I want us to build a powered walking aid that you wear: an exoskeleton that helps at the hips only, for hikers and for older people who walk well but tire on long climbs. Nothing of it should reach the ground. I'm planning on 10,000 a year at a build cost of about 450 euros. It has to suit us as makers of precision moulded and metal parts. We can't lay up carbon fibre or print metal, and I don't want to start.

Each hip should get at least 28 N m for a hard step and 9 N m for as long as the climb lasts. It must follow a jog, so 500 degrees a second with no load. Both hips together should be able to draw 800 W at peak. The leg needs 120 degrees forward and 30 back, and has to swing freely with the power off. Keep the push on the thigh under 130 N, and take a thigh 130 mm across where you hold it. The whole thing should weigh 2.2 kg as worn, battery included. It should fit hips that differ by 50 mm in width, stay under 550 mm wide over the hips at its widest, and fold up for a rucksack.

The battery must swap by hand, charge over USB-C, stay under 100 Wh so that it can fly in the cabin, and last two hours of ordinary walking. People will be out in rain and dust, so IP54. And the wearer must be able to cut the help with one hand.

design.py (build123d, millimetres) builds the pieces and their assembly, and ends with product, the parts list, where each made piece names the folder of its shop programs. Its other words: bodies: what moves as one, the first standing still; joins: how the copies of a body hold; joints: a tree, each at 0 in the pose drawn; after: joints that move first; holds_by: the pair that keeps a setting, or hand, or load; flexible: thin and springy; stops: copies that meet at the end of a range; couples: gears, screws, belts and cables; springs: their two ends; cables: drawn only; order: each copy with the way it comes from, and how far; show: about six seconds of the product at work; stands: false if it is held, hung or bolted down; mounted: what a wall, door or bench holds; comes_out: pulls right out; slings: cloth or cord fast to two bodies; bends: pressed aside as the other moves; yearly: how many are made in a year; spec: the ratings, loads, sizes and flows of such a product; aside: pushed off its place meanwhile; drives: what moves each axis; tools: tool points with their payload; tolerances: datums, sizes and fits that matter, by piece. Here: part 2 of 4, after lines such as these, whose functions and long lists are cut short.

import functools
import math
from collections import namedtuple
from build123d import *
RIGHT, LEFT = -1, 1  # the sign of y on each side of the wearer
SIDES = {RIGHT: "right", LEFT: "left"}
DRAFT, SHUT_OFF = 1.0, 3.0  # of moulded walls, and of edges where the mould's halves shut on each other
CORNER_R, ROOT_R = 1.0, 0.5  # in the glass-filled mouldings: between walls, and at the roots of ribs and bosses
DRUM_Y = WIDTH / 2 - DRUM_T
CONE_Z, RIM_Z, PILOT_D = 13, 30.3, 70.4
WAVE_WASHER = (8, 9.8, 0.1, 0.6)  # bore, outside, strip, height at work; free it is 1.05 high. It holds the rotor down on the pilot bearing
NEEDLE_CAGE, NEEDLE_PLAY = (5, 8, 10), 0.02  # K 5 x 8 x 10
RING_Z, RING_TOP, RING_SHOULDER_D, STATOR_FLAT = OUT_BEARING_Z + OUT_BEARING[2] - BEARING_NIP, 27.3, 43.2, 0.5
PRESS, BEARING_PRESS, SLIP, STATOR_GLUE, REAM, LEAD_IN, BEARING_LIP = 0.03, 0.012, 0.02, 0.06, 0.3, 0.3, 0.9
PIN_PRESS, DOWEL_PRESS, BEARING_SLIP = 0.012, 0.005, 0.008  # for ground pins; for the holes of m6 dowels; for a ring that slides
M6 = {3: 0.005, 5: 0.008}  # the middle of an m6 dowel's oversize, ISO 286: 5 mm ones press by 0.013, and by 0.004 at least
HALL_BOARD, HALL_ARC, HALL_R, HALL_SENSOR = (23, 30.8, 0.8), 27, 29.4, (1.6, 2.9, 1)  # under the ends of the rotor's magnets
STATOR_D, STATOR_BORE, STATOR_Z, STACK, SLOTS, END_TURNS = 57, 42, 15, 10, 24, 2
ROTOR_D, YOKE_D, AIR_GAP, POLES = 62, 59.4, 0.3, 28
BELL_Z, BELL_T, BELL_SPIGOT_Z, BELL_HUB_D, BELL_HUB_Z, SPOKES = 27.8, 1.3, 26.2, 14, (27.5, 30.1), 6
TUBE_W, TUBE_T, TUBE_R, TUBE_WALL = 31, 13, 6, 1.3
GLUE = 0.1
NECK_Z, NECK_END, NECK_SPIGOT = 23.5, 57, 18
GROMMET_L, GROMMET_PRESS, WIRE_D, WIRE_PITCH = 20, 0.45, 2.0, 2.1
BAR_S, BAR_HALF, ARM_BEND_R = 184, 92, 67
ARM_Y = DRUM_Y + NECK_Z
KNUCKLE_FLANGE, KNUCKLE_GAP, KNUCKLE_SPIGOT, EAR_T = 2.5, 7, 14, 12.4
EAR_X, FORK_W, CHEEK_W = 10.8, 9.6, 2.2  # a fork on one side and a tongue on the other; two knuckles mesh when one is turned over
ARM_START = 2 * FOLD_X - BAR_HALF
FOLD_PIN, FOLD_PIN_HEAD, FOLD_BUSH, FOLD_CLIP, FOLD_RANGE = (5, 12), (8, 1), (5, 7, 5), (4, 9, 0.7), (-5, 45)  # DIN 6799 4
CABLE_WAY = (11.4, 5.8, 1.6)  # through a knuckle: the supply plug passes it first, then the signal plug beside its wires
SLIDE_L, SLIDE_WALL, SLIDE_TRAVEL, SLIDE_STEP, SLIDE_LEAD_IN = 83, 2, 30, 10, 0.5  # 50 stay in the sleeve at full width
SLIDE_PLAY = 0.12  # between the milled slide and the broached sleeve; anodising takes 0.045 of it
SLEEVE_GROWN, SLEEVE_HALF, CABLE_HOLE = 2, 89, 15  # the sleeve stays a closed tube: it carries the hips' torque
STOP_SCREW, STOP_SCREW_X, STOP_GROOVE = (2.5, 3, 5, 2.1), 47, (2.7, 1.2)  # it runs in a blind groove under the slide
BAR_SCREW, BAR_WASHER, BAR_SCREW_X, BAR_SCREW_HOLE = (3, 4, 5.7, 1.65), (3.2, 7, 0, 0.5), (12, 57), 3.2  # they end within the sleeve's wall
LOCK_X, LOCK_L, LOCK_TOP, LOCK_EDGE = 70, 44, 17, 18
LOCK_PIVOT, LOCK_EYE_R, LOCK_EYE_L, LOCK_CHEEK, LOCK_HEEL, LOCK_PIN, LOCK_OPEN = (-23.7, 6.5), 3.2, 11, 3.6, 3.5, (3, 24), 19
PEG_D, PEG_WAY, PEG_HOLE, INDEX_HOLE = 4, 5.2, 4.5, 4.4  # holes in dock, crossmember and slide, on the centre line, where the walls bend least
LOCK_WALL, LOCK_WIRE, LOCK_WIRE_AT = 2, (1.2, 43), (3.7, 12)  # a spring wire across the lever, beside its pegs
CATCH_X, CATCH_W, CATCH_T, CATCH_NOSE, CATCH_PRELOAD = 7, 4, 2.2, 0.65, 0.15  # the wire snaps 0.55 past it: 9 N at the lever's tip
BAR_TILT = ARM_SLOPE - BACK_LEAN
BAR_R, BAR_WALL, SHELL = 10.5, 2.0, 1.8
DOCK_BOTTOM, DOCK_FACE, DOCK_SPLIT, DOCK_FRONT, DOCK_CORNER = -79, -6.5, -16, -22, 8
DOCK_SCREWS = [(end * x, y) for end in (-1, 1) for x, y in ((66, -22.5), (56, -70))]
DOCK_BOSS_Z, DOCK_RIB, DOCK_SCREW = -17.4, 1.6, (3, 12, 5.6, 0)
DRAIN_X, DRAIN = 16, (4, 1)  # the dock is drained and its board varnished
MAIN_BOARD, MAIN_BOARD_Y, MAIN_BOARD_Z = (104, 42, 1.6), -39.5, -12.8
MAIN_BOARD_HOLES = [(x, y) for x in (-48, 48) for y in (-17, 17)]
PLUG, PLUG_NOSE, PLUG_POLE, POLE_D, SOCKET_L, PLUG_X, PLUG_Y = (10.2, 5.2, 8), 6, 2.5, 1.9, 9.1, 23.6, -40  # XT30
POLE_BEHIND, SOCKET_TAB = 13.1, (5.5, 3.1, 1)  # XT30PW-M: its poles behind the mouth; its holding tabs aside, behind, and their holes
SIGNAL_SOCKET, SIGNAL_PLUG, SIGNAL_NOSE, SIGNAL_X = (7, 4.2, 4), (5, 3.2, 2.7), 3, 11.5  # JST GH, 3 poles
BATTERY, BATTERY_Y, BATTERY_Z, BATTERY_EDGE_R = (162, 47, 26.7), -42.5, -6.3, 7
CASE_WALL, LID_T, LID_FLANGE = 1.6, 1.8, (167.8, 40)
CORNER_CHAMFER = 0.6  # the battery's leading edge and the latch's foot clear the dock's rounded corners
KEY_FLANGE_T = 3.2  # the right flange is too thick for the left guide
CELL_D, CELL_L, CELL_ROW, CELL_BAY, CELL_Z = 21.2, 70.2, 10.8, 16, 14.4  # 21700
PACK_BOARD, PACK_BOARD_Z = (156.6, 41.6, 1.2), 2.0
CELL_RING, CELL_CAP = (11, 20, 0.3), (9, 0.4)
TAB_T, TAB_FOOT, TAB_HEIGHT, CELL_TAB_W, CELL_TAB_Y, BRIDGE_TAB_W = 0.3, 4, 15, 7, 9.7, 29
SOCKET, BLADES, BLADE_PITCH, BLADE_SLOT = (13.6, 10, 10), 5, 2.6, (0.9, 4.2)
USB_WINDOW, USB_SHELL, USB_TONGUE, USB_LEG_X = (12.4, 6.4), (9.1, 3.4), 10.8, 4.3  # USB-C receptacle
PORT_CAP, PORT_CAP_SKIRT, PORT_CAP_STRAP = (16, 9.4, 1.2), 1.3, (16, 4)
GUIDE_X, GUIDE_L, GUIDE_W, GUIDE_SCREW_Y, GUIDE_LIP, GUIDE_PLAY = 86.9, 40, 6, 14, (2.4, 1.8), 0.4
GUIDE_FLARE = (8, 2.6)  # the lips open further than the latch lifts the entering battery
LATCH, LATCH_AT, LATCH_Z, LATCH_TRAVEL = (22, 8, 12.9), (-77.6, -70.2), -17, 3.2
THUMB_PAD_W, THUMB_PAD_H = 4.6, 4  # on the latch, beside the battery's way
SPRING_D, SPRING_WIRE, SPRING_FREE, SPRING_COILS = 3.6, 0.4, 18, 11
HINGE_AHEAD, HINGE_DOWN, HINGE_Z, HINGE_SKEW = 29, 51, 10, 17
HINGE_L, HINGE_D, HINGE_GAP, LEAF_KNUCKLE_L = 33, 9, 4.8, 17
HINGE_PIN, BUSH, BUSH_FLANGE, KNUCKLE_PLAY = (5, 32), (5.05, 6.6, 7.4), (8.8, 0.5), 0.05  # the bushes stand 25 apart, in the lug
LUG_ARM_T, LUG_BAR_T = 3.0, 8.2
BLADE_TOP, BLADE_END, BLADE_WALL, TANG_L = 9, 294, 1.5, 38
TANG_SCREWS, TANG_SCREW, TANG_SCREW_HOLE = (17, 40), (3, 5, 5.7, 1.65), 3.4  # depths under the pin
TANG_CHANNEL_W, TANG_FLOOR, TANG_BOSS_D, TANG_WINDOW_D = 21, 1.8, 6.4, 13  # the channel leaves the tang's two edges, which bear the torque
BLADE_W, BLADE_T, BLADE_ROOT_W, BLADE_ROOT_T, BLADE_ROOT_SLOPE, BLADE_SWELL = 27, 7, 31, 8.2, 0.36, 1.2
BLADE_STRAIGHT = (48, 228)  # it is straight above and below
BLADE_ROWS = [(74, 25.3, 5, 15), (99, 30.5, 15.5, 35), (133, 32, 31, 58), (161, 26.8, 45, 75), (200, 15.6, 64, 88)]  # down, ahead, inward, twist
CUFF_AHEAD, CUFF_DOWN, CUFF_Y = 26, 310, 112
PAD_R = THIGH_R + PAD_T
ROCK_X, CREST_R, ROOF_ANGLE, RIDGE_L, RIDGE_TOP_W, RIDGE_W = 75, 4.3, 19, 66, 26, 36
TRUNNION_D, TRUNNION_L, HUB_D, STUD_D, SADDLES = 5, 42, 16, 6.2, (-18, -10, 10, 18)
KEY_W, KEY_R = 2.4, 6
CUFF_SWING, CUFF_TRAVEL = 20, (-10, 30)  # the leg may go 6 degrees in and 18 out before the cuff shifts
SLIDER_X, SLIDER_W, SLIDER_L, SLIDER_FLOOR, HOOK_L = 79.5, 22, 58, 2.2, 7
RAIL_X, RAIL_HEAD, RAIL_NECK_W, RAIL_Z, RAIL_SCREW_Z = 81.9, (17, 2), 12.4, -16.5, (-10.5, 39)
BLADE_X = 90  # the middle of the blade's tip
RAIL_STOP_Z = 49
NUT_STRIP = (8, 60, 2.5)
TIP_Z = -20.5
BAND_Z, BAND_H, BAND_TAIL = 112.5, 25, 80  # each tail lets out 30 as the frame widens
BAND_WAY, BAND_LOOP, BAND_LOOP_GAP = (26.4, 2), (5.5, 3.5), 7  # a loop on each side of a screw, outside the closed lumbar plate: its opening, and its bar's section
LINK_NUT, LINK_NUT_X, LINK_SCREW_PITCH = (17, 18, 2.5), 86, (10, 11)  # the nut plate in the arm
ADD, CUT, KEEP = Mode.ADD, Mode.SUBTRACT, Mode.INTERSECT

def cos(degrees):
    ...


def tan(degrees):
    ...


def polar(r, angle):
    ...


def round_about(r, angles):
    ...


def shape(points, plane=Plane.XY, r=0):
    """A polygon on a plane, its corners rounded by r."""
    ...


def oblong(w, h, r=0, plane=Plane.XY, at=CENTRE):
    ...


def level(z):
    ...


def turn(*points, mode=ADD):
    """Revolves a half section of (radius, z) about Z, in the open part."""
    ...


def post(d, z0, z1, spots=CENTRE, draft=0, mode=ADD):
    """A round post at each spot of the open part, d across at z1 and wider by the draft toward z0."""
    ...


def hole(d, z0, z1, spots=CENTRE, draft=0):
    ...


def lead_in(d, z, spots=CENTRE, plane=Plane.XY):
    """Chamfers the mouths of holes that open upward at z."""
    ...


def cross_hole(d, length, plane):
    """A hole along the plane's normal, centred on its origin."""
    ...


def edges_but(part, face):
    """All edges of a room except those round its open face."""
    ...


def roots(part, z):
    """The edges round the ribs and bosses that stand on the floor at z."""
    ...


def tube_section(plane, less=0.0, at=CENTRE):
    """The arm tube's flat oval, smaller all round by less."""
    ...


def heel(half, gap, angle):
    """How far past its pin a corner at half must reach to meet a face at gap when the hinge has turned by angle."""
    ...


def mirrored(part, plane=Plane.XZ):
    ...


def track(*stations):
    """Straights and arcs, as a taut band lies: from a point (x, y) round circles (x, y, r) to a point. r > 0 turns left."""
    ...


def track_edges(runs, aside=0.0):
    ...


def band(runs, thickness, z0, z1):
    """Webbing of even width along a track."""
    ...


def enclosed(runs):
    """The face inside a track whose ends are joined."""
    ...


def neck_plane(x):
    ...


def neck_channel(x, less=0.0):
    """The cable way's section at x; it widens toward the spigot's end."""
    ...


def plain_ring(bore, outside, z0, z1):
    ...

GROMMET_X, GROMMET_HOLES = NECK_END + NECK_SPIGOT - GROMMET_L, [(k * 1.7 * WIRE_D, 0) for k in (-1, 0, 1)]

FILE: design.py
def make_grommet():
    """The neck squeezes it onto the wires, which it seals and holds."""
    with BuildPart() as grommet:
        loft([neck_plane(GROMMET_X).to_local_coords(neck_channel(GROMMET_X + x, -GROMMET_PRESS)) for x in (0, GROMMET_L)])
        hole(WIRE_D, 0, GROMMET_L, GROMMET_HOLES, 0.5)
    return grommet.part


# bought parts of the drive

def make_stator():
    r = STATOR_D / 2
    with BuildPart() as stator:
        with BuildSketch(level(STATOR_Z)):
            Circle(r)
            Circle(r - 0.8, mode=CUT)
            with PolarLocations(r, SLOTS, 180 / SLOTS):
                Rectangle(3, 1.4, mode=CUT)
            with PolarLocations(r - 3.4, SLOTS):
                Rectangle(6, 2.6)
            Circle(STATOR_BORE / 2 + 1.5)
            Circle(STATOR_BORE / 2, mode=CUT)
            with Locations((STATOR_BORE / 2 - STATOR_FLAT / 2 + 0.2, 0)):  # the flat in its bore
                Rectangle(STATOR_FLAT + 0.4, 10)
        extrude(amount=STACK)
    return stator.part


def make_hall_board():
    """Three linear Hall sensors, 120 electrical degrees apart, give the rotor's angle."""
    inner, outer, thick = HALL_BOARD
    top, pitch = STATOR_Z - END_TURNS, 120 / (POLES / 2)
    with BuildPart() as board:
        add(plain_ring(2 * inner, 2 * outer, top - thick, top))
        extrude(shape([(0, 0), *round_about(2 * outer, (-HALL_ARC / 2, HALL_ARC / 2))]), top, mode=KEEP)
        for k in (-1, 0, 1):
            extrude(Rot(0, 0, k * pitch) * oblong(*HALL_SENSOR[:2], 0, level(top), [(HALL_R, 0)]), HALL_SENSOR[2])
    return board.part


def make_winding():
    inner, outer, middle = STATOR_BORE / 2 + 1.6, STATOR_D / 2 - 1.1, STATOR_Z + STACK / 2
    with BuildPart() as coil:
        with BuildSketch(Plane.YZ.offset(inner)):
            with Locations((0, middle)):
                RectangleRounded(5.6, STACK + 2 * END_TURNS, 2)
                Rectangle(2.6, STACK, mode=CUT)
        extrude(amount=outer - inner)
    with BuildPart() as winding:
        with PolarLocations(0, SLOTS):
            add(coil.part)
        add(plain_ring(2 * inner + 1, 2 * inner + 4, STATOR_Z - END_TURNS + 0.2, STATOR_Z - 0.6))  # the links between the coils
    return winding.part


def make_magnet_ring():
    with BuildPart() as ring:
        with BuildSketch(level(STATOR_Z - 0.5)):
            Circle(YOKE_D / 2 + 0.5)
            Circle(STATOR_D / 2 + AIR_GAP, mode=CUT)
            with PolarLocations(YOKE_D / 2 - 1, POLES):
                Rectangle(1.9, 1, mode=CUT)
        extrude(amount=STACK + 1)
        add(plain_ring(YOKE_D, ROTOR_D, STATOR_Z - 0.5, BELL_Z))
    return ring.part


def bearing_ring(bore, outside, width, inner):
    """One ring of a bearing, standing on z = 0; the outer one takes in the balls or rollers and any shields."""
    split = (bore + 0.3 * (outside - bore)) / 2
    with BuildPart() as ring:
        if inner:
            turn((bore / 2, 0), (split, 0), (split, width), (bore / 2, width))
        else:
            r, lip = outside / 2, outside / 2 - 0.14 * (outside - bore)
            turn((split + 0.03, 0.2), (lip, 0.2), (lip, 0), (r - 0.15, 0), (r, 0.15), (r, width - 0.15), (r - 0.15, width), (lip, width), (lip, width - 0.2), (split + 0.03, width - 0.2))
    return ring.part


def make_wave_washer():
    bore, outside, strip, high = WAVE_WASHER
    edge = lambda d: Edge.make_spline([(*polar(d / 2, a), (high - strip) * (1 + cos(3 * a)) / 2) for a in range(0, 360, 10)], periodic=True)
    with BuildPart() as washer:
        extrude(Face.make_surface_from_curves(edge(bore), edge(outside)), strip, dir=(0, 0, 1))
    return washer.part


def make_needle_cage():
    bore, outside, width = NEEDLE_CAGE
    with BuildPart() as cage:
        add(plain_ring(bore + 0.7, outside - 0.7, 0, width))
        post((outside - bore) / 2 - 0.02, 0.7, width - 0.7, round_about((outside + bore) / 4 + 0.005, range(0, 360, 45)))
    return cage.part


def disc_magnet(d, height):
    with BuildPart() as magnet:
        post(d, 0, height)
        chamfer(magnet.edges().filter_by(GeomType.CIRCLE), height / 10)
    return magnet.part


def make_o_ring():
    with BuildPart() as ring:
        Torus(PILOT_D / 2 + 0.48, 0.5)
    return ring.part


def plain_pin(d, length):
    with BuildPart() as pin:
        post(d, 0, length)
        chamfer(pin.edges().filter_by(GeomType.CIRCLE), d / 12)
    return pin.part


def dowel(d, length):
    return plain_pin(d + M6[d], length)


def screw(d, length, head_d, head_h, sunk=False, point=False, cap=False):
    """The head bears on z = 0, or if sunk ends there; the shank points down."""
    r, rim = d / 2, head_d / 2
    tip = [(0, -length), (0.2, -length), (r, 0.8 * d - length)] if point else [(0, -length), (0.8 * r, -length), (r, 0.2 * r - length)]
    head = [(r, r - rim), (rim, 0), (0, 0)] if sunk else [(r, 0), (rim, 0), (rim, 0.4 * head_h), (0.85 * rim, 0.8 * head_h), (0.55 * rim, head_h), (0, head_h)]
    if cap:
        head[2:-1] = (rim, 0.9 * head_h), (rim - 0.1 * head_h, head_h)
    with BuildPart() as fastener:
        turn(*tip, *head)
        with BuildSketch(level(head[-1][1])):
            RegularPolygon(0.33 * d, 6, major_radius=False)
        extrude(amount=-0.35 * d, mode=CUT)
    return fastener.part


# ---------------------------------------------------------------- arms and back bar: X along the bar, Z up the slope

def across(x):
    return Plane.YZ.offset(x)


ARM_TRACK = [(ARM_START, 0), (ARM_Y - ARM_BEND_R, -ARM_BEND_R, -ARM_BEND_R), (ARM_Y, NECK_END - BAR_S)]
LINK_NUT_SPOTS = [(end * LINK_SCREW_PITCH[0] / 2, way * LINK_SCREW_PITCH[1] / 2) for end in (-1, 1) for way in (-1, 1)]
ARM_SCREW_SPOTS = [(ARM_Y - TUBE_T / 2, y, LINK_NUT_X + x - BAR_S) for x, y in LINK_NUT_SPOTS]
TAPPING_PILOT, LINK_SCREW_HOLE = {2.2: 1.8, 2.9: 2.3, 3: 2.4}, 3.4


def make_arm():
    path = Plane.XZ * Wire(track_edges(track(*ARM_TRACK)))
    with BuildPart() as arm:
        sweep(tube_section(across(ARM_START)), path)
        sweep(tube_section(across(ARM_START), TUBE_WALL), path, mode=CUT)
        for spot in ARM_SCREW_SPOTS:
            cross_hole(LINK_SCREW_HOLE, 4, Plane(origin=spot, z_dir=(1, 0, 0)))
    return arm.part


def make_link_nut():
    with BuildPart() as nut:
        extrude(oblong(*LINK_NUT[:2], 1.5), LINK_NUT[2])
        hole(3, 0, LINK_NUT[2], LINK_NUT_SPOTS)
    return nut.part


FOLD_AXIS = Plane(origin=(0, 0, KNUCKLE_FLANGE + KNUCKLE_GAP), x_dir=(0, -1, 0), z_dir=(1, 0, 0))  # in a knuckle
FORK_OUTSIDE, TONGUE_OUTSIDE = -EAR_X - FORK_W / 2, EAR_X + FOLD_BUSH[2] / 2
CLIP_GROOVE = (FORK_W + 0.1, FORK_W + FOLD_CLIP[2] + 0.15)


def knuckle_moulding():
    """Z runs along the tube toward the pin, Y to the outside of the U."""
    pin_z, half = KNUCKLE_FLANGE + KNUCKLE_GAP, EAR_T / 2
    outward, inward = (pin_z + heel(half, KNUCKLE_GAP, angle) for angle in FOLD_RANGE)
    with BuildPart() as knuckle:
        for wide, middles in ((CHEEK_W, [way * (FORK_W - CHEEK_W) / 2 - EAR_X for way in (-1, 1)]), (FOLD_BUSH[2] + 0.1, [EAR_X])):
            extrude(oblong(wide, EAR_T + 0.25, 0, level(KNUCKLE_FLANGE), [(x, 0) for x in middles]), 2 * KNUCKLE_GAP, taper=0.5)
        extrude(shape([(-8, 0), (8, 0), (8, outward), (-1.5, outward), (-half, inward), (-8, inward - 1)], across(-TUBE_W)), 2 * TUBE_W, mode=KEEP)  # the ears' corners are the stops
        extrude(oblong(TUBE_W + 0.2, TUBE_T + 0.2, 1), KNUCKLE_FLANGE)
        extrude(tube_section(Plane.XY, TUBE_WALL + GLUE / 2), -KNUCKLE_SPIGOT, taper=0.5)
        extrude(tube_section(level(-KNUCKLE_SPIGOT), TUBE_WALL + 1.2), KNUCKLE_SPIGOT, taper=0.5, mode=CUT)
        extrude(oblong(*CABLE_WAY), KNUCKLE_FLANGE, mode=CUT)
    return knuckle.part


def make_knuckle():
    """It is hardened, for the frame's torque passes the two bridges beside its cable way."""
    with BuildPart() as knuckle:
        add(knuckle_moulding())
        cross_hole(FOLD_PIN[0] + SLIP, FORK_W + 0.2, FOLD_AXIS.offset(-EAR_X))
        cross_hole(FOLD_BUSH[1], FOLD_BUSH[2] + 0.2, FOLD_AXIS.offset(EAR_X))
        lead_in(FOLD_PIN[0], -FORK_OUTSIDE, plane=FOLD_AXIS.reverse())
        lead_in(FOLD_BUSH[1], TONGUE_OUTSIDE, plane=FOLD_AXIS)
    return knuckle.part


def make_fold_pin():
    """Its head bears on z = 0."""
    (d, length), (head_d, head_t), (near, far) = FOLD_PIN, FOLD_PIN_HEAD, CLIP_GROOVE
    r, rim, root = d / 2, head_d / 2, FOLD_CLIP[0] / 2
    with BuildPart() as pin:
        turn((0, -head_t), (rim - LEAD_IN, -head_t), (rim, LEAD_IN - head_t), (rim, 0), (r, 0), (r, near), (root, near), (root, far), (r, far), (r, length - 0.5), (r - 0.5, length), (0, length))
    return pin.part


def make_fold_clip():
    bore, outside, thick = FOLD_CLIP
    with BuildPart() as clip:
        add(plain_ring(bore, outside, 0, thick))
        extrude(oblong(outside, 0.85 * bore, at=[(outside / 2, 0)]), thick, mode=CUT)
    return clip.part


def make_fold_grommet():
    """It lines a knuckle's cable way, with a lip on each side. One end is open, so that it goes round the wires once the plugs are through."""
    w, h, r = CABLE_WAY
    with BuildPart() as grommet:
        extrude(oblong(w, h, r), KNUCKLE_FLANGE)
        extrude(oblong(w + 3, h, r), -1.2)
        extrude(oblong(w, h + 1.6, r, level(KNUCKLE_FLANGE)), 1.2)
        extrude(oblong(2 * WIRE_PITCH + WIRE_D, WIRE_D, WIRE_D / 2 - 0.05), 2 * KNUCKLE_FLANGE, both=True, mode=CUT)
        extrude(oblong(w, 0.6 * WIRE_D, at=[(w / 2, 0)]), 2 * KNUCKLE_FLANGE, both=True, mode=CUT)
    return grommet.part


LOCK_PEGS = [(way * SLIDE_STEP / 2, 0) for way in (-1, 1)]
INDEX_SPOTS = [(LOCK_X + SLIDE_STEP / 2 - k * SLIDE_STEP, 0) for k in range(SLIDE_TRAVEL // SLIDE_STEP + 2)]  # none stops at the sleeve's mouth
PEG_SPOTS = [(end * LOCK_X + x, y) for end in (-1, 1) for x, y in LOCK_PEGS]
BAR_SCREW_SPOTS = [(end * x, 0) for end in (-1, 1) for x in BAR_SCREW_X]
STOP_SCREW_SPOTS = [(end * STOP_SCREW_X, 0) for end in (-1, 1)]
SLIDE_SOCKET = KNUCKLE_SPIGOT + 0.5


def make_width_slide():
    start, (groove_w, groove_deep) = across(BAR_HALF - SLIDE_L), STOP_GROOVE
    with BuildPart() as slide:
        extrude(tube_section(start), SLIDE_L)
        chamfer(slide.edges().group_by(Axis.X)[0], SLIDE_LEAD_IN)
        extrude(tube_section(start, SLIDE_WALL), SLIDE_L, mode=CUT)
        extrude(tube_section(across(BAR_HALF), TUBE_WALL), -SLIDE_SOCKET, mode=CUT)  # the knuckle's socket
        hole(INDEX_HOLE, 0, TUBE_T, INDEX_SPOTS)
        with BuildSketch(level(-TUBE_T / 2)):
            with Locations((STOP_SCREW_X - SLIDE_TRAVEL / 2, 0)):
                SlotCenterToCenter(SLIDE_TRAVEL, groove_w)
        extrude(amount=groove_deep, mode=CUT)
    return slide.part


def make_crossmember():
    start = across(-SLEEVE_HALF)
    with BuildPart() as sleeve:
        extrude(tube_section(start, -SLEEVE_GROWN), 2 * SLEEVE_HALF)
        extrude(tube_section(start, -SLIDE_PLAY / 2), 2 * SLEEVE_HALF, mode=CUT)
        hole(PEG_HOLE, 0, TUBE_T, PEG_SPOTS)
        hole(BAR_SCREW[0], 0, TUBE_T, BAR_SCREW_SPOTS)
        hole(STOP_SCREW[0], -TUBE_T, 0, STOP_SCREW_SPOTS)
        hole(CABLE_HOLE, -TUBE_T, 0)
        lead_in(CABLE_HOLE, TUBE_T / 2 + SLEEVE_GROWN, plane=Plane.XY.reverse())
    return sleeve.part


LOCK_UNDERSIDE, LOCK_EYE_BORE, LOCK_WIRE_HOLE = BAR_R + 0.05, LOCK_PIN[0] + 0.2, LOCK_WIRE[0] + 0.05


def lock_cover(less=0.0):
    """The lock lever's outside, or smaller by less."""
    low = LOCK_PIVOT[0] - LOCK_EYE_R
    with BuildPart() as cover:
        extrude(oblong(LOCK_L - 2 * less, LOCK_EDGE - low - 2 * less, 9 - less, level(LOCK_UNDERSIDE), [(0, (LOCK_EDGE + low) / 2)]), LOCK_TOP - LOCK_UNDERSIDE - less, taper=3)
        fillet(cover.edges().group_by(Axis.Z)[-1], 5 - less)
    return cover.part


def lock_moulding():
    y, z = LOCK_PIVOT
    with BuildPart() as lever:
        add(lock_cover())
        add(lock_cover(LOCK_WALL), mode=CUT)
        with BuildPart():  # two eyes, whose heels meet the bar when the lever is open
            extrude(across(-LOCK_EYE_L) * enclosed(track((y - LOCK_EYE_R - 0.1, LOCK_UNDERSIDE + 1), (y, z - LOCK_HEEL, LOCK_EYE_R - 0.1), (y + LOCK_EYE_R + 0.1, LOCK_TOP - 1.5))), 2 * LOCK_EYE_L, dir=(1, 0, 0))
            extrude(shape([(y - 2, LOCK_UNDERSIDE + 1), (y + LOCK_EYE_R - 0.1, LOCK_UNDERSIDE + 1), (y + LOCK_EYE_R + 0.1, LOCK_TOP - 1.5), (y - 0.3, LOCK_TOP - 1.5)], across(0)), LOCK_EYE_L, both=True)
            extrude(oblong(LOCK_CHEEK, 4 * LOCK_EYE_R, 0, level(LOCK_TOP), [(end * (LOCK_EYE_L - LOCK_CHEEK) / 2, y + LOCK_EYE_R + 0.1) for end in (-1, 1)]), -20, taper=0.6, mode=KEEP)
        post(PEG_D, LOCK_TOP - 1, TUBE_T / 2 - 1.8, LOCK_PEGS, 0.6)
        cross_hole(LOCK_EYE_BORE, LOCK_L, Plane(origin=(0, *LOCK_PIVOT), z_dir=(1, 0, 0)))
    return lever.part


def make_lock_lever():
    """It serves both sides; the spring wire lies in its side walls, and a drop of glue over each end keeps it in."""
    with BuildPart() as lever:
        add(lock_moulding())
        cross_hole(LOCK_WIRE_HOLE, LOCK_L, Plane(origin=(0, *LOCK_WIRE_AT), z_dir=(1, 0, 0)))
    return lever.part


def make_lock_spring():
    with BuildPart() as spring:
        post(LOCK_WIRE[0], 0, LOCK_WIRE[1])
    return spring.part


# ---------------------------------------------------------------- dock and battery

BAR_IN_DOCK = Rot(-BAR_TILT, 0, 0)
BAR_END_Y, BAR_END_Z = polar(TUBE_W / 2 - TUBE_R - 0.15, -BAR_TILT)  # the centre of the bar's upper rounding
DOCK_TOP = BAR_END_Y + BAR_R + 0.3
DOCK_INSIDE = DOCK_FACE - SHELL
LOCK_PIVOT_IN_DOCK = (BAR_IN_DOCK * Pos(0, *LOCK_PIVOT)).position
BATTERY_TOP = BATTERY_Y + BATTERY[1] / 2
CONNECTOR_Y = BATTERY_TOP - SOCKET[1] / 2
CONNECTOR_BASE = (SOCKET[0] + 1, SOCKET[1] - 2)
GUIDE_SCREWS = [(end * GUIDE_X, BATTERY_Y + way * GUIDE_SCREW_Y) for end in (-1, 1) for way in (-1, 1)]
MAIN_BOARD_SCREWS = [(x, MAIN_BOARD_Y + y) for x, y in MAIN_BOARD_HOLES]
LATCH_FLANGE = 1.5
TAB_Z, PORT_Z = PACK_BOARD_Z + PACK_BOARD[2], LID_T + USB_WINDOW[1] / 2


def dock_plan(less=0.0, top=DOCK_TOP):
    with BuildSketch(level(DOCK_SPLIT)) as plan:
        with Locations((0, (top + DOCK_BOTTOM) / 2)):
            Rectangle(2 * (BAR_HALF - less), top - DOCK_BOTTOM - 2 * less)
        fillet(plan.vertices().group_by(Axis.Y)[0], DOCK_CORNER - less)
    return plan.sketch


def dock_body(less=0.0):
    """The dock's outside; with less = 1, its inside, which hugs the crossmember."""
    bar, wall = less * BAR_WALL, less * SHELL
    lower = (BATTERY_TOP + 0.1 + bar, DOCK_FACE - wall)
    side = track((DOCK_TOP - bar, DOCK_SPLIT), (BAR_END_Y, BAR_END_Z, BAR_R - bar), (-BAR_END_Y, -BAR_END_Z, BAR_R - bar), lower)
    with BuildPart() as body:
        extrude(across(-2 * BAR_HALF) * enclosed(side), 4 * BAR_HALF, dir=(1, 0, 0))
        extrude(shape([(DOCK_TOP - bar, DOCK_SPLIT), lower, (2 * DOCK_BOTTOM, lower[1]), (2 * DOCK_BOTTOM, DOCK_SPLIT)], across(-2 * BAR_HALF)), 4 * BAR_HALF)
        extrude(dock_plan(wall, 2 * DOCK_TOP), 40, taper=DRAFT, mode=KEEP)
        step = body.edges().filter_by(Axis.X).sort_by_distance((0, *lower))[0]
        fillet(edges_but(body, body.faces().sort_by(Axis.Z)[0]) if less else step, CORNER_R)
    return body.part


def drains():
    """Notches in the dock's lower rim."""
    return extrude(oblong(DRAIN[0], 4 * SHELL, 0, level(DOCK_SPLIT), [(end * DRAIN_X, DOCK_BOTTOM) for end in (-1, 1)]), DRAIN[1], taper=5, mode=Mode.PRIVATE)


def lock_catch():
    """A fin that leans over a lock lever's spring wire; its top is the lead-in."""
    wire_ = (BAR_IN_DOCK * Pos(0, *LOCK_WIRE_AT)).position
    face, nose = wire_.Y + LOCK_WIRE[0] / 2 - CATCH_PRELOAD, wire_.Z + CATCH_NOSE
    with BuildPart() as catch:
        extrude(shape([(face - 0.05, nose - 4.2), (face + CATCH_T + 0.1, nose - 6.2), (face + CATCH_T, nose + 0.6), (face + CATCH_T - 0.4, nose + 0.6), (face, nose)], across(0)), CATCH_W, both=True)
        extrude(oblong(CATCH_W, 12, 0, level(nose - 7), [(0, face)]), 9, taper=0.6, mode=KEEP)
    return catch.part

@functools.cache
def dock_moulding():
    pivot = LOCK_PIVOT_IN_DOCK
    lug_w = (LOCK_PIN[1] - LOCK_EYE_L) / 2 - 2
    with BuildPart() as dock:
        add(dock_body())
        with BuildPart():  # lugs for the lock levers
            extrude(across(-BAR_HALF) * enclosed(track((pivot.Y + LOCK_EYE_R + 0.3, 8), (pivot.Y, pivot.Z, LOCK_EYE_R), (pivot.Y - LOCK_EYE_R - 0.3, 8))), 2 * BAR_HALF, dir=(1, 0, 0))
            extrude(oblong(lug_w, 12, 0, level(8), [(end * LOCK_X + way * (LOCK_EYE_L + lug_w) / 2, pivot.Y) for end in (-1, 1) for way in (-1, 1)]), 20, taper=0.6, mode=KEEP)
        for end in (-1, 1):
            add(Pos(end * (LOCK_X + CATCH_X), 0, 0) * lock_catch())
        add([dock_body(1), drains()], mode=CUT)
        extrude(BAR_IN_DOCK * tube_section(across(0), -0.3), BAR_HALF + 1, both=True, mode=CUT)  # the slides pass the end walls
        post(6, DOCK_INSIDE, DOCK_BOSS_Z, DOCK_SCREWS, DRAFT)
        post(4.6, DOCK_INSIDE, MAIN_BOARD_Z, MAIN_BOARD_SCREWS, DRAFT)
        fillet(roots(dock, DOCK_INSIDE), ROOT_R)
        hole(TAPPING_PILOT[3] - 0.1, DOCK_BOSS_Z, DOCK_INSIDE, DOCK_SCREWS, 0.5)
        hole(TAPPING_PILOT[2.2], MAIN_BOARD_Z, DOCK_FACE - 0.9, MAIN_BOARD_SCREWS)
        hole(2.4, DOCK_INSIDE, DOCK_FACE, GUIDE_SCREWS)
        extrude(oblong(CONNECTOR_BASE[0] + 0.3, CONNECTOR_BASE[1] + 0.3, 0, level(DOCK_FACE), [(0, CONNECTOR_Y - 0.5)]), -SHELL, mode=CUT)
        collar = level(LATCH_Z + LATCH_FLANGE)
        extrude(oblong(LATCH[0] + 3, LATCH[1] + 3, 2.4, collar, [LATCH_AT]), DOCK_INSIDE - collar.origin.Z, taper=-DRAFT)
        extrude(oblong(LATCH[0] + 0.4, LATCH[1] + 0.4, 1.2, collar, [LATCH_AT]), DOCK_FACE - collar.origin.Z, taper=0.6, mode=CUT)
    return dock.part


def make_dock():
    with BuildPart() as dock:
        add(dock_moulding())
        for spots, d in ((PEG_SPOTS, PEG_WAY), (BAR_SCREW_SPOTS, BAR_SCREW_HOLE)):
            for x, y in spots:
                cross_hole(d, 2 * BAR_WALL, Plane(BAR_IN_DOCK * Pos(x, y, BAR_R - BAR_WALL / 2)))
        for end in (-1, 1):
            cross_hole(LOCK_PIN[0], LOCK_L, Plane(origin=LOCK_PIVOT_IN_DOCK + Vector(end * LOCK_X, 0, 0), z_dir=(1, 0, 0)))
    return dock.part


def lumbar_tray(less=0.0):
    with BuildPart() as tray:
        extrude(dock_plan(less), DOCK_FRONT + less - DOCK_SPLIT, taper=2)
        chamfer(tray.edges().group_by(Axis.Z)[0].sort_by(Axis.Y)[-1], 4 - less / 2)
        if less:
            fillet(edges_but(tray, tray.faces().sort_by(Axis.Z)[-1]), CORNER_R)
    return tray.part


def band_loop_spots():
    return [(x + way * (BAND_LOOP_GAP + BAND_LOOP[0]) / 2, BAND_Z - BAR_Z) for x, _ in DOCK_SCREWS[::2] for way in (-1, 1)]


def band_way(end, length):
    """The room for the back band in the loops at that end of the plate. It widens outward."""
    start = Plane(origin=(end * (DOCK_SCREWS[-2][0] - BAND_LOOP_GAP / 2 - BAND_LOOP[0] - 0.5), BAND_Z - BAR_Z, DOCK_FRONT), x_dir=(0, 1, 0), z_dir=(1, 0, 0))
    with BuildPart() as room:
        extrude(oblong(BAND_WAY[0], 2 * BAND_WAY[1], 1, start), end * length, taper=-DRAFT)
        split(bisect_by=level(DOCK_FRONT), keep=Keep.BOTTOM)
    return room.part


def lumbar_moulding():
    """It has no opening: the back band passes outside it, through four loops."""
    floor, (bar_w, bar_t) = DOCK_FRONT + SHELL, BAND_LOOP
    span, screws = BAND_WAY[0] + 2 * bar_t, [x for x, _ in DOCK_SCREWS[::2]]
    with BuildPart() as plate:
        add(lumbar_tray())
        add(lumbar_tray(SHELL), mode=CUT)
        with BuildPart():
            extrude(oblong(bar_w, span, 0.5, level(DOCK_FRONT), band_loop_spots()), -BAND_WAY[1] - bar_t, taper=DRAFT)
            add([band_way(end, BAND_LOOP_GAP + 2 * bar_w + 1) for end in (-1, 1)], mode=CUT)
        post(8, floor, DOCK_BOSS_Z, DOCK_SCREWS, 2)
        extrude(oblong(DOCK_RIB, span, 0, level(floor), band_loop_spots()), DOCK_SPLIT - floor, taper=0.6)  # ribs lead the loops' pull to the screws
        extrude(oblong(BAND_LOOP_GAP + bar_w, DOCK_RIB, 0, level(floor), [(x, DOCK_SCREWS[0][1] + way * 4) for x in screws for way in (-1, 1)]), DOCK_SPLIT - floor, taper=0.6)
        fillet(roots(plate, floor), ROOT_R)
        post(SPRING_D - 1.4, floor, floor + SPRING_L - LATCH_TRAVEL - 0.6, [LATCH_AT], DRAFT)  # guide of the latch spring
        for inset, top in ((0.7, DOCK_SPLIT + 1.5), (0.2, DOCK_SPLIT)):  # tongues that locate it in the dock, and their feet in the wall
            extrude(oblong(16, 1.2, 0, level(floor), [(x, DOCK_BOTTOM + SHELL + inset) for x in (-36, 36)]), top - floor, taper=0.6)
            extrude(oblong(1.2, 14, 0, level(floor), [(end * (BAR_HALF - SHELL - inset), BATTERY_Y) for end in (-1, 1)]), top - floor, taper=0.6)
    return plate.part


SUNK_HOLE, SUNK_D = 3.2, 5.8  # for the countersunk screws in plastic


def make_lumbar_plate():
    with BuildPart() as plate:
        add(lumbar_moulding())
        with Locations(*[Plane(origin=(x, y, DOCK_FRONT), z_dir=(0, 0, -1)) for x, y in DOCK_SCREWS]):
            CounterSinkHole(SUNK_HOLE / 2, SUNK_D / 2, DOCK_BOSS_Z - DOCK_FRONT, 90)
    return plate.part


def lip_line(flange, up=0.0):
    """The underside of a guide's lip, from its flared mouth upward."""
    gap = flange + GUIDE_PLAY + up
    return [(-GUIDE_L / 2, gap + GUIDE_FLARE[1]), (GUIDE_FLARE[0] - GUIDE_L / 2, gap), (GUIDE_L / 2, gap)]


def under_lip(flange):
    """The room under a guide's lip, run out past both ends. The wall beside it leans back toward the foot."""
    line = lip_line(flange)
    mouth, far = line[0][1], -2 * GUIDE_L
    wall = mouth * tan(DRAFT) - GUIDE_W / 2
    with BuildPart() as room:
        extrude(shape([(far, 0), (wall + mouth * tan(SHUT_OFF), 0), (wall, mouth), (far, mouth)], Plane.XZ), GUIDE_L, both=True)
        extrude(shape([(-GUIDE_L, 0), (-GUIDE_L, mouth), *line, (GUIDE_L, line[-1][1]), (GUIDE_L, 0)], across(0)), -far, both=True, mode=KEEP)
    return room.part


def guide(flange):
    """It stands on the dock's face; its lip, on -X, holds a flange of that thickness."""
    reach, thick = GUIDE_LIP
    tall = lip_line(flange, thick)[0][1]
    with BuildPart() as rail:
        extrude(oblong(GUIDE_W, GUIDE_L), tall, taper=DRAFT)
        extrude(shape(lip_line(flange) + lip_line(flange, thick)[::-1], across(-GUIDE_W / 2 - reach)), reach + 1, dir=(1, 0, 0))
        extrude(oblong(GUIDE_W + 2 * reach, GUIDE_L), tall, taper=2, mode=KEEP)
        add(under_lip(flange), mode=CUT)
        hole(TAPPING_PILOT[2.2], 0, 5.3, [(0, way * GUIDE_SCREW_Y) for way in (-1, 1)])
        extrude(oblong(GUIDE_W - 3.4, 2 * GUIDE_SCREW_Y - 6, 1, at=[(0.1, 0)]), tall - 1.8, taper=2, mode=CUT)
    return rail.part


def make_battery_guide():
    return mirrored(guide(LID_T), Plane.YZ)


def make_key_guide():
    return guide(KEY_FLANGE_T)


LATCH_POCKET = LATCH[2] - 5


def make_latch():
    w, h, tall = LATCH
    catch, pad = across(THUMB_PAD_W - w / 2), [((THUMB_PAD_W - w) / 2, 0)]
    with BuildPart() as latch:
        extrude(oblong(w, h, 1, level(LATCH_FLANGE)), tall + THUMB_PAD_H - LATCH_FLANGE, taper=0.6)
        extrude(oblong(w + 2, h, 1), LATCH_FLANGE)
        chamfer(latch.edges().group_by(Axis.Z)[0], CORNER_CHAMFER)
        extrude(shape([(-h / 2, tall - 2.9), (h / 2 - 2.5, tall), (h, tall), (h, 2 * tall), (-h / 2, 2 * tall)], catch), w, dir=(1, 0, 0), mode=CUT)  # the catch, with a ramp for the battery
        chamfer(latch.edges().group_by(Axis.Z)[-1], 0.4)
        extrude(oblong(w - 3, h - 3.4, 0.6), LATCH_POCKET, taper=DRAFT, mode=CUT)
        extrude(oblong(1.4, h - 4, 0.4, level(LATCH_POCKET), [(pad[0][0] + 0.1, 0)]), 5, taper=DRAFT, mode=CUT)
    return latch.part


SPRING_L = LATCH_Z + LATCH_POCKET - DOCK_FRONT - SHELL


def make_latch_spring():
    return plain_ring(SPRING_D - 2 * SPRING_WIRE, SPRING_D, 0, SPRING_L)


BLADE_SPOTS = [((k - (BLADES - 1) / 2) * BLADE_PITCH, 0) for k in range(BLADES)]
BLADE_ROW, SOCKET_ROW = CONNECTOR_Y - 0.5 - MAIN_BOARD_Y, PLUG_Y - POLE_BEHIND - MAIN_BOARD_Y


def make_main_board():
    with BuildPart() as board:
        extrude(oblong(*MAIN_BOARD[:2], 2), MAIN_BOARD[2])
        hole(2.4, 0, MAIN_BOARD[2], MAIN_BOARD_HOLES)
        hole(POLE_D, 0, MAIN_BOARD[2], [(s * PLUG_X + way * PLUG_POLE, SOCKET_ROW) for s in SIDES for way in (-1, 1)])
        hole(SOCKET_TAB[2], 0, MAIN_BOARD[2], [(s * PLUG_X + way * SOCKET_TAB[0], PLUG_Y - SOCKET_TAB[1] - MAIN_BOARD_Y) for s in SIDES for way in (-1, 1)])
        extrude(oblong(*BLADE_SLOT, 0.44, at=[(x, BLADE_ROW) for x, _ in BLADE_SPOTS]), MAIN_BOARD[2], mode=CUT)
    return board.part


def make_dock_connector():
    with BuildPart() as connector:
        extrude(oblong(*CONNECTOR_BASE), MAIN_BOARD_Z - DOCK_FACE)
        extrude(oblong(0.8, 6, at=BLADE_SPOTS), 7)
    return connector.part


def plug_nose(less):
    """Its cut corners are the key."""
    w, h = PLUG[0] / 2 - 0.8 - less, PLUG[1] / 2 - 0.8 - less
    return shape([(-w, -h), (w - 1.2, -h), (w, 1.2 - h), (w, h - 1.2), (w - 1.2, h), (-w, h)])


def make_drive_socket():
    with BuildPart() as socket:
        extrude(oblong(*PLUG[:2], 0.4), -SOCKET_L)
        extrude(plug_nose(0), -PLUG_NOSE, mode=CUT)
    return socket.part


def make_drive_plug():
    with BuildPart() as plug:
        extrude(oblong(*PLUG[:2], 0.8), PLUG[2])
        extrude(plug_nose(-0.01), 0.2 - PLUG_NOSE)
    return plug.part


def make_signal_socket():
    with BuildPart() as socket:
        extrude(oblong(*SIGNAL_SOCKET[:2]), -SIGNAL_SOCKET[2])
        extrude(oblong(*SIGNAL_PLUG[:2]), -SIGNAL_NOSE, mode=CUT)
    return socket.part


def make_signal_plug():
    with BuildPart() as plug:
        extrude(oblong(SIGNAL_PLUG[0] + 0.02, SIGNAL_PLUG[1], 0, level(-SIGNAL_NOSE)), SIGNAL_NOSE + SIGNAL_PLUG[2])
        extrude(oblong(2.4, 0.8, at=[(0, SIGNAL_PLUG[1] / 2 + 0.4)]), SIGNAL_PLUG[2])  # its latch is the key
    return plug.part


def make_battery_socket():
    with BuildPart() as socket:
        extrude(oblong(*SOCKET[:2]), SOCKET[2])
        chamfer(socket.edges().group_by(Axis.Z)[0].sort_by(Axis.Y)[-1], CORNER_CHAMFER)
        extrude(oblong(0.85, SOCKET[1], at=[(x, 1.3) for x, _ in BLADE_SPOTS]), 7.6, mode=CUT)
    return socket.part


def battery_body(less=0.0):
    length, height, thick = BATTERY
    with BuildPart() as body:
        extrude(oblong(length - 2 * less, height - 2 * less, 0, level(LID_T)), thick - LID_T - less, taper=DRAFT)
        fillet(body.edges().group_by(Axis.Z)[-1].filter_by(Axis.X), BATTERY_EDGE_R - less)
        fillet([e for end in (0, -1) for e in body.faces().sort_by(Axis.X)[end].edges() if e.center().Z > LID_T + 1], 2.2 - less)
    return body.part


def socket_notch(play):
    return oblong(SOCKET[0] + play, SOCKET[1] + 4, at=[(0, (BATTERY[1] - SOCKET[1] + 4) / 2)])


def case_notches():
    """For the blade socket and the USB-C receptacle; they widen toward the rim."""
    notches = (socket_notch(0.2), SOCKET[2] + 0.1), (oblong(USB_WINDOW[0], 6, at=[(0, -BATTERY[1] / 2)]), LID_T + USB_WINDOW[1])
    return [extrude(Pos(0, 0, top) * outline, LID_T - top, taper=-SHUT_OFF, mode=Mode.PRIVATE) for outline, top in notches]


def make_battery_case():
    floor = BATTERY[2] - CASE_WALL
    ribs = [(end * (CELL_BAY / 2 + f * CELL_L), 0) for end in (-1, 1) for f in (0.2, 0.8)]
    with BuildPart() as case:
        add(battery_body())
        with BuildPart(mode=CUT):
            add(battery_body(CASE_WALL))
            with BuildPart(mode=CUT):  # saddles for the cells
                extrude(oblong(1.2, BATTERY[1], 0, level(floor), ribs), -7, taper=0.6)
                for row in (-1, 1):
                    cross_hole(CELL_D + 0.1, BATTERY[0], Plane(origin=(0, row * CELL_ROW, CELL_Z), z_dir=(1, 0, 0)))
        add(case_notches(), mode=CUT)
    return case.part


def make_battery_lid():
    length, height, _ = BATTERY
    with BuildPart() as lid:
        extrude(oblong(length, height), LID_T)
        chamfer(lid.edges().group_by(Axis.Z)[0].sort_by(Axis.Y)[-1], CORNER_CHAMFER)
        extrude(oblong(*LID_FLANGE, 1.5), LID_T)
        extrude(oblong(rib := (LID_FLANGE[0] - length) / 2 - 0.4, LID_FLANGE[1] - 3, 0.5, level(LID_T), [((length + rib) / 2 + 0.3, 0)]), KEY_FLANGE_T - LID_T, taper=2)  # key
        extrude(oblong(50, 1, 0, level(LID_T), [(x, way * (height / 2 - CASE_WALL - 0.55)) for x in (-45, 45) for way in (-1, 1)]), 1.5)  # tongues
        extrude(oblong(1, 30, 0, level(LID_T), [(end * (length / 2 - CASE_WALL - 0.55), 0) for end in (-1, 1)]), 1.5)
        extrude(socket_notch(0.2), LID_T, mode=CUT)
        extrude(oblong(1.8, 6.4, 0.8, level(LID_T), [(way * USB_LEG_X, 4.8 - height / 2) for way in (-1, 1)]), -1.05, mode=CUT)  # room for the receptacle's legs
    return lid.part


def make_port_cap():
    """Z points out of the battery. Its skirt is squeezed into the window, round the USB-C receptacle; the end of its strap is glued to the case."""
    w, h, thick = PORT_CAP
    head, high = USB_WINDOW[0] / 2 + 0.1, USB_WINDOW[1] / 2 + 0.15
    foot = head + 2 * high * tan(SHUT_OFF)
    with BuildPart() as cap:
        extrude(oblong(w, h, 2), thick)
        extrude(oblong(w + PORT_CAP_STRAP[0], PORT_CAP_STRAP[1], 1.5, at=[(PORT_CAP_STRAP[0] / 2, 0)]), thick)
        extrude(shape([(-foot, -high), (foot, -high), (head, high), (-head, high)], r=0.3), -PORT_CAP_SKIRT)
        extrude(oblong(*USB_SHELL, 1.2, at=[(0, TAB_Z + USB_SHELL[1] / 2 - 0.1 - PORT_Z)]), -PORT_CAP_SKIRT, mode=CUT)
    return cap.part


def pack_board_outline():
    with BuildSketch() as outline:
        RectangleRounded(*PACK_BOARD[:2], 1)
        add(socket_notch(0), mode=CUT)
        add(oblong(USB_TONGUE, 2.4, at=[(0, -PACK_BOARD[1] / 2)]))  # a tongue under the USB-C receptacle
        fillet(outline.vertices().filter_by(lambda corner: abs(corner.X) < SOCKET[0]), 0.5)
    return outline.sketch


def make_pack_board():
    with BuildPart() as board:
        extrude(pack_board_outline(), PACK_BOARD[2])
    return board.part


def make_cell():
    r, cap, shoulder = CELL_D / 2, CELL_CAP[0] / 2, CELL_L - CELL_CAP[1]
    with BuildPart() as cell:
        turn((0, 0), (r - 0.5, 0), (r, 0.5), (r, CELL_L - 4), (r - 0.6, CELL_L - 3.4), (r, CELL_L - 2.8), (r, shoulder - 0.5), (r - 0.5, shoulder), (cap, shoulder), (cap, CELL_L), (0, CELL_L))
    return cell.part


def make_cell_ring():
    """It keeps the tab on the plus pole off the can's rim."""
    return plain_ring(*CELL_RING[:2], CELL_L - CELL_CAP[1], CELL_L - CELL_CAP[1] + CELL_RING[2])


TAB_TRACK = [(-TAB_FOOT, TAB_T / 2), (-1.5 * TAB_T, 2 * TAB_T, 1.5 * TAB_T), (0, TAB_HEIGHT)]


def tab(width):
    """An angle of strip: its foot is soldered to the board, its leg welded to a cell's end. Z runs along the bend."""
    with BuildPart() as strip:
        add(band(track(*TAB_TRACK), TAB_T, -width / 2, width / 2))
    return strip.part


def make_cell_tab():
    return tab(CELL_TAB_W)


def make_bridge_tab():
    return tab(BRIDGE_TAB_W)


def make_spring_pin():
    d, length = LOCK_PIN
    with BuildPart() as pin:
        add(plain_pin(d, length))
        hole(0.6 * d, 0, length)
        extrude(oblong(0.36, d, at=[(0, -d / 2)]), length, mode=CUT)
    return pin.part


# ---------------------------------------------------------------- blade

HINGE_Y = DRUM_Y + HINGE_Z
CUFF_IN_HINGE = Pos(-HINGE_AHEAD, HINGE_Y - CUFF_Y, HINGE_DOWN) * Rot(0, HINGE_SKEW, 0) * Pos(CUFF_AHEAD, 0, -CUFF_DOWN)
BLADE_PULL = -45  # the way the shells are pressed, about Z


def blade_row(down):
    """Ahead, inward, twist, width and thickness of the blade at that depth under its pin."""
    tip = (CUFF_IN_HINGE * Pos(BLADE_X, 0, 0)).position
    root = lambda d: (d, BLADE_ROOT_SLOPE * d, 0, 0)
    foot = lambda d: (d, tip.X - (d + tip.Z) * tan(HINGE_SKEW), tip.Y, 90)
    upper, lower = BLADE_STRAIGHT
    f = min(max((down - upper) / (lower - upper), 0), 1)
    f = f * f * (3 - 2 * f)
    size = (BLADE_ROOT_W + (BLADE_W - BLADE_ROOT_W) * f, BLADE_ROOT_T + (BLADE_T / cos(HINGE_SKEW) - BLADE_ROOT_T) * f + 4 * BLADE_SWELL * f * (1 - f))
    if not upper < down < lower:
        return (*(root if down <= upper else foot)(down)[1:], *size)
    rows = [root(upper - 0.1), root(upper), *BLADE_ROWS, foot(lower), foot(lower + 0.1)]
    k = max(i for i, row in enumerate(rows) if row[0] <= down)
    rate = lambda i, j: (rows[i + 1][j] - rows[i][j]) / (rows[i + 1][0] - rows[i][0])
    slope = lambda i, j: rate(0, j) if i == 1 else rate(i, j) if i == len(rows) - 2 else (rate(i - 1, j) + rate(i, j)) / 2
    step = rows[k + 1][0] - rows[k][0]
    t = (down - rows[k][0]) / step
    return (*((1 + 2 * t) * (1 - t) ** 2 * rows[k][j] + t * (1 - t) ** 2 * step * slope(k, j) + t * t * (3 - 2 * t) * rows[k + 1][j] + t * t * (t - 1) * step * slope(k + 1, j) for j in (1, 2, 3)), *size)


BLADE_DEPTHS = [BLADE_TOP + k * (BLADE_END - BLADE_TOP) / 40 for k in range(41)]


def blade_skin(down, outer, less=0.0):
    """The outer or inner half of the blade's flat oval, from parting to parting, smaller by less."""
    ahead, inward, twist, width, thick = blade_row(down)
    flip, r = 0 if outer else 180, thick / 2 - less
    at = lambda end, angle: Vector(ahead, inward, -down) + Vector(*polar(end * (width - thick) / 2, twist + flip)) + Vector(*polar(r, angle + flip))
    first, face, last = BLADE_PULL + 90, twist - 90, BLADE_PULL - 90
    return [Edge.make_three_point_arc(at(1, first), at(1, (first + face) / 2), at(1, face)), Edge.make_line(at(1, face), at(-1, face)), Edge.make_three_point_arc(at(-1, face), at(-1, (face + last) / 2), at(-1, last))]


@functools.cache
def blade_shell(outer):
    def section(down):
        skin, lining = blade_skin(down, outer), blade_skin(down, outer, BLADE_WALL)
        return Wire([*skin, Edge.make_line(skin[-1] @ 1, lining[-1] @ 1), *lining[::-1], Edge.make_line(lining[0] @ 0, skin[0] @ 0)])

    return Solid.make_loft([section(down) for down in BLADE_DEPTHS])


def make_right_outer_shell():
    with BuildPart() as shell:
        add(blade_shell(True))
    return shell.part


def rail_screw_plane(z):
    """On the blade's inner face, looking into it."""
    return Plane(CUFF_IN_HINGE * Plane(origin=(BLADE_X - BLADE_T / 2, 0, z), z_dir=(1, 0, 0)).location)


def tang_screw_plane(down, side=RIGHT):
    """On the inner face of the blade's root, looking out of it."""
    return Plane(origin=(BLADE_ROOT_SLOPE * down, -side * BLADE_ROOT_T / 2, -down), x_dir=(1, 0, 0), z_dir=(0, -side, 0))


def make_right_inner_shell():
    with BuildPart() as shell:
        add(blade_shell(False))
        for z in RAIL_SCREW_Z:
            cross_hole(2.8, BLADE_T, rail_screw_plane(z))
        for down in TANG_SCREWS:
            cross_hole(TANG_SCREW_HOLE, BLADE_ROOT_T, tang_screw_plane(down))
    return shell.part


def make_left_outer_shell():
    return mirrored(make_right_outer_shell())


def make_left_inner_shell():
    return mirrored(make_right_inner_shell())


def blade_oval(down, less=0.0):
    ahead, inward, twist, width, thick = blade_row(down)
    with BuildSketch(level(-down)) as oval:
        with Locations((ahead, inward)):
            SlotOverall(width - 2 * less, thick - 2 * less, rotation=twist)
    return oval.sketch


TANG_LESS = BLADE_WALL + 1.5 * GLUE


def tang_channel():
    """A boss for each screw stands on its floor and fills the blade, so that one leaf serves both legs."""
    floor, half, lean = BLADE_ROOT_T / 2 - TANG_LESS - TANG_FLOOR, TANG_CHANNEL_W / 2, BLADE_ROOT_T * tan(DRAFT)
    start = Plane(origin=(BLADE_ROOT_SLOPE * (BLADE_TOP - GLUE), 0, GLUE - BLADE_TOP))
    with BuildPart() as channel:
        extrude(shape([(-half, floor), (half, floor), (half + lean, floor - BLADE_ROOT_T), (-half - lean, floor - BLADE_ROOT_T)], start), (TANG_L + GLUE) * math.hypot(1, BLADE_ROOT_SLOPE), dir=(BLADE_ROOT_SLOPE, 0, -1))
        for down in TANG_SCREWS:
            with BuildSketch(tang_screw_plane(down).offset(floor - BLADE_ROOT_T / 2)):
                Circle(TANG_BOSS_D / 2)
            extrude(amount=-BLADE_ROOT_T, taper=DRAFT, mode=CUT)
    return channel.part


def leaf_moulding():
    half = LUG_BAR_T / 2
    with BuildPart() as leaf:
        with BuildSketch(across(-LEAF_KNUCKLE_L / 2)):
            Circle(HINGE_D / 2)
            with Locations((0, -HINGE_GAP / 2)):
                Rectangle(2 * half, HINGE_GAP)
        extrude(amount=LEAF_KNUCKLE_L)
        extrude(oblong(HINGE_L, 2 * half, 1, level(GLUE - BLADE_TOP), [(BLADE_ROOT_SLOPE * HINGE_GAP, 0)]), BLADE_TOP - GLUE - HINGE_GAP)  # collar
        extrude(blade_oval(BLADE_TOP - GLUE, TANG_LESS), (TANG_L + GLUE) * math.hypot(1, BLADE_ROOT_SLOPE), dir=(BLADE_ROOT_SLOPE, 0, -1))  # tang
        add(tang_channel(), mode=CUT)
        cross_hole(HINGE_PIN[0] - REAM, LEAF_KNUCKLE_L, across(0))
        cross_hole(TANG_WINDOW_D, 4 * half, tang_screw_plane(sum(TANG_SCREWS) / 2))  # a key for the glue
    return leaf.part


def make_hinge_leaf():
    with BuildPart() as leaf:
        add(leaf_moulding())
        cross_hole(HINGE_PIN[0] - DOWEL_PRESS, LEAF_KNUCKLE_L, across(0))
        lead_in(HINGE_PIN[0], LEAF_KNUCKLE_L / 2, plane=across(0))
        for down in TANG_SCREWS:
            cross_hole(TANG_SCREW[0], 2 * BLADE_ROOT_T, tang_screw_plane(down))
    return leaf.part


def make_hinge_bush():
    """Its flange stands on z = 0, and takes the thrust."""
    (bore, seat, length), (rim, thick) = BUSH, BUSH_FLANGE
    r, inner, end = (seat + PRESS) / 2, bore / 2, thick + length
    with BuildPart() as bush:
        turn((inner, 0), (rim / 2, 0), (rim / 2, thick), (r, thick), (r, end - 0.5), (r - 0.2, end), (inner + 0.2, end), (inner, end - 0.2))
    return bush.part


def make_blade_tip():
    """In the cuff's frame. It plugs the blade, and its lug closes the rail's lower end."""
    to_cuff = CUFF_IN_HINGE.inverse()
    inner = BLADE_X - BLADE_T / 2
    with BuildPart() as tip:
        extrude(oblong(BLADE_T, BLADE_W, BLADE_T / 2 - 0.05, level(TIP_Z), [(BLADE_X, 0)]), 10)
        fillet(tip.edges().group_by(Axis.Z)[0], 2.5)
        split(bisect_by=Plane(to_cuff * Pos(0, 0, -BLADE_END - GLUE)), keep=Keep.BOTTOM)
        extrude(oblong(inner + 2.6 - RAIL_X, RAIL_HEAD[0], 0.8, level(RAIL_Z), [((RAIL_X + inner + 2.6) / 2, 0)]), TIP_Z + 1 - RAIL_Z)
        room = BLADE_T - 2 * (BLADE_WALL + GLUE)
        extrude(oblong(room, 5, 1.5, level(RAIL_Z - 1), [(BLADE_X, way * (NUT_STRIP[0] / 2 + 3.5)) for way in (-1, 1)]), 9, taper=0.6)  # prongs
    return tip.part


NUT_STRIP_Z = sum(RAIL_SCREW_Z) / 2 + 1.5


def make_nut_strip():
    with BuildPart() as strip:
        extrude(oblong(*NUT_STRIP[:2], 1.5), NUT_STRIP[2])
        hole(2.5, 0, NUT_STRIP[2], [(0, z - NUT_STRIP_Z) for z in RAIL_SCREW_Z])
    return strip.part


# ---------------------------------------------------------------- cuff

FACING = Plane.YZ  # rail, slider and cross are built with Z forward and Y up the thigh
RAIL_TOP, SINK_DEPTH = BLADE_X - BLADE_T / 2, 1.2
RAIL_L = RAIL_STOP_Z + 3 - RAIL_Z


def make_rail():
    head, middle = RAIL_X + RAIL_HEAD[1], [(0, RAIL_Z + RAIL_L / 2)]
    with BuildPart() as rail:
        extrude(oblong(RAIL_HEAD[0], RAIL_L, 0.5, level(RAIL_X), middle), RAIL_HEAD[1])
        extrude(oblong(RAIL_NECK_W, RAIL_L, 0.5, level(head), middle), RAIL_TOP - head)
        extrude(oblong(RAIL_HEAD[0], 3, 0.5, level(head), [(0, RAIL_STOP_Z + 1.5)]), RAIL_TOP - head)  # upper stop
        extrude(oblong(RAIL_NECK_W - 4, RAIL_SCREW_Z[1] - RAIL_SCREW_Z[0] - 10, 1.5, level(head), [(0, sum(RAIL_SCREW_Z) / 2)]), RAIL_TOP - head, mode=CUT)
        spots = [(0, z) for z in RAIL_SCREW_Z]
        hole(5.8, RAIL_X, RAIL_X + SINK_DEPTH - 0.1, spots)
        with Locations(*[Plane(origin=(0, z, RAIL_X + SINK_DEPTH - 0.1), z_dir=(0, 0, -1)) for z in RAIL_SCREW_Z]):
            CounterSinkHole(1.4, 2.9, 5, 90)  # ISO 10642 M2.5
    return rail.part


SLIDER_WAIST = SLIDER_X + 3.4
STUD_END = ROCK_X - TRUNNION_D / 2 - 0.1
HOOK_SPOTS = [(way * (RAIL_HEAD[0] + RAIL_NECK_W + 0.8) / 4, y) for way in (-1, 1) for y in (RAIL_Z - CUFF_TRAVEL[0] + HOOK_L / 2, RAIL_STOP_Z - CUFF_TRAVEL[1] - HOOK_L / 2)]
HOOK_W, HOOK_Z = (RAIL_HEAD[0] - RAIL_NECK_W) / 2, RAIL_X + RAIL_HEAD[1] + 0.2


def hook_windows():
    return oblong(HOOK_W + 0.2, HOOK_L + 0.4, 0, level(SLIDER_X), HOOK_SPOTS)


def make_slider():
    floor, top = SLIDER_X + SLIDER_FLOOR, RAIL_TOP - 0.4
    with BuildPart() as slider:
        for z in (SLIDER_X, top):
            extrude(oblong(SLIDER_W, SLIDER_L, 1.5, level(SLIDER_WAIST)), z - SLIDER_WAIST, taper=DRAFT)
        extrude(oblong(RAIL_HEAD[0] + 0.4, 2 * SLIDER_L, 0, level(floor)), top - floor, taper=-0.6, mode=CUT)
        extrude(oblong(HOOK_W + 1, HOOK_L, 0, level(HOOK_Z), [(x + math.copysign(0.5, x), y) for x, y in HOOK_SPOTS]), top - HOOK_Z)
        extrude(hook_windows(), SLIDER_FLOOR, mode=CUT)
        for way in (-1, 1):  # finger pads
            extrude(oblong(14, 3.4, 1.6, across(way * (SLIDER_W / 2 - 1)), [(-7, SLIDER_WAIST)]), way * 2.3)
            extrude(oblong(3, 3, 1.45, across(way * (SLIDER_W / 2 - 1)), [(SLIDER_L / 2 - 4, SLIDER_WAIST)]), way * 1.6)  # and a stud at the upper end
        post(2 * KEY_R + 0.3, SLIDER_X, ROCK_X + TRUNNION_D / 2 + 0.1)
        post(STUD_D - 0.1, SLIDER_X, STUD_END, draft=0.6)
        extrude(oblong(2 * KEY_R, KEY_W, 0, level(SLIDER_X)), ROCK_X - SLIDER_X)  # two keys that end the swivel
        hole(TAPPING_PILOT[2.9], STUD_END, floor)
    return slider.part


def make_cuff_cross():
    low, high = ROCK_X - TRUNNION_D / 2, ROCK_X + TRUNNION_D / 2
    with BuildPart() as cross:
        for z in (low, high):
            post(HUB_D - 0.2, ROCK_X, z, draft=2)
        with BuildSketch(Plane.XZ):
            with Locations((0, ROCK_X)):
                Circle(TRUNNION_D / 2 - 0.05)
        extrude(amount=TRUNNION_L / 2, both=True)
        hole(STUD_D + 0.2, low, high)
        with BuildSketch(level(ROCK_X - 0.2)):  # room for the slider's keys
            for angle in (-CUFF_SWING, 0, CUFF_SWING):
                Rectangle(2 * HUB_D, KEY_W + 0.04, angle)
            Circle(KEY_R + 0.35, mode=KEEP)
        extrude(amount=TRUNNION_D, mode=CUT)
    return cross.part


def ring_track(r, start, end):
    """Round the thigh to the left, a little past both angles."""
    lead = lambda angle, way: tuple(Vector(*polar(r, angle)) + Vector(*polar(way * 5, angle + 90)))[:2]
    return track(lead(start, -1), (0, 0, r), lead(end, 1))


def ring_pattern(r, start, end, heights, corner):
    """The flat of a pad on ring_track: its heights at even steps from end to end."""
    step = r * math.radians(end - start) / (len(heights) - 1)
    upper = [(5 + k * step, h / 2) for k, h in enumerate(heights)]
    return shape([(u, -z) for u, z in upper] + upper[::-1], r=corner)


def ring_cloth(inner, thickness, start, end, heights, corner):
    """Track, thickness and flat of a sheet round the thigh."""
    r = inner + thickness / 2
    return ring_track(r, start, end), thickness, ring_pattern(r, start, end, heights, corner)


def ridge(less=0.0):
    """The ridge on the thigh plate, or smaller by less."""
    r, base = CREST_R - less, PAD_R - 4
    eave = (ROCK_X + r / cos(ROOF_ANGLE) - (RIDGE_TOP_W / 2 - less / 2) * tan(ROOF_ANGLE), RIDGE_TOP_W / 2 - less / 2)
    foot = (base, RIDGE_W / 2 + 2 - 1.4 * less)
    with BuildPart() as body:
        extrude(enclosed(track((eave[0], -eave[1]), (ROCK_X, 0, r), eave)), RIDGE_L, dir=(0, 0, 1), both=True)
        extrude(shape([(foot[0], -foot[1]), (eave[0], -eave[1]), eave, foot]), RIDGE_L, both=True)
        extrude(oblong(2 * RIDGE_W, RIDGE_L + 2 - 2 * less, 0, across(base)), 20, taper=8, mode=KEEP)
    return body.part
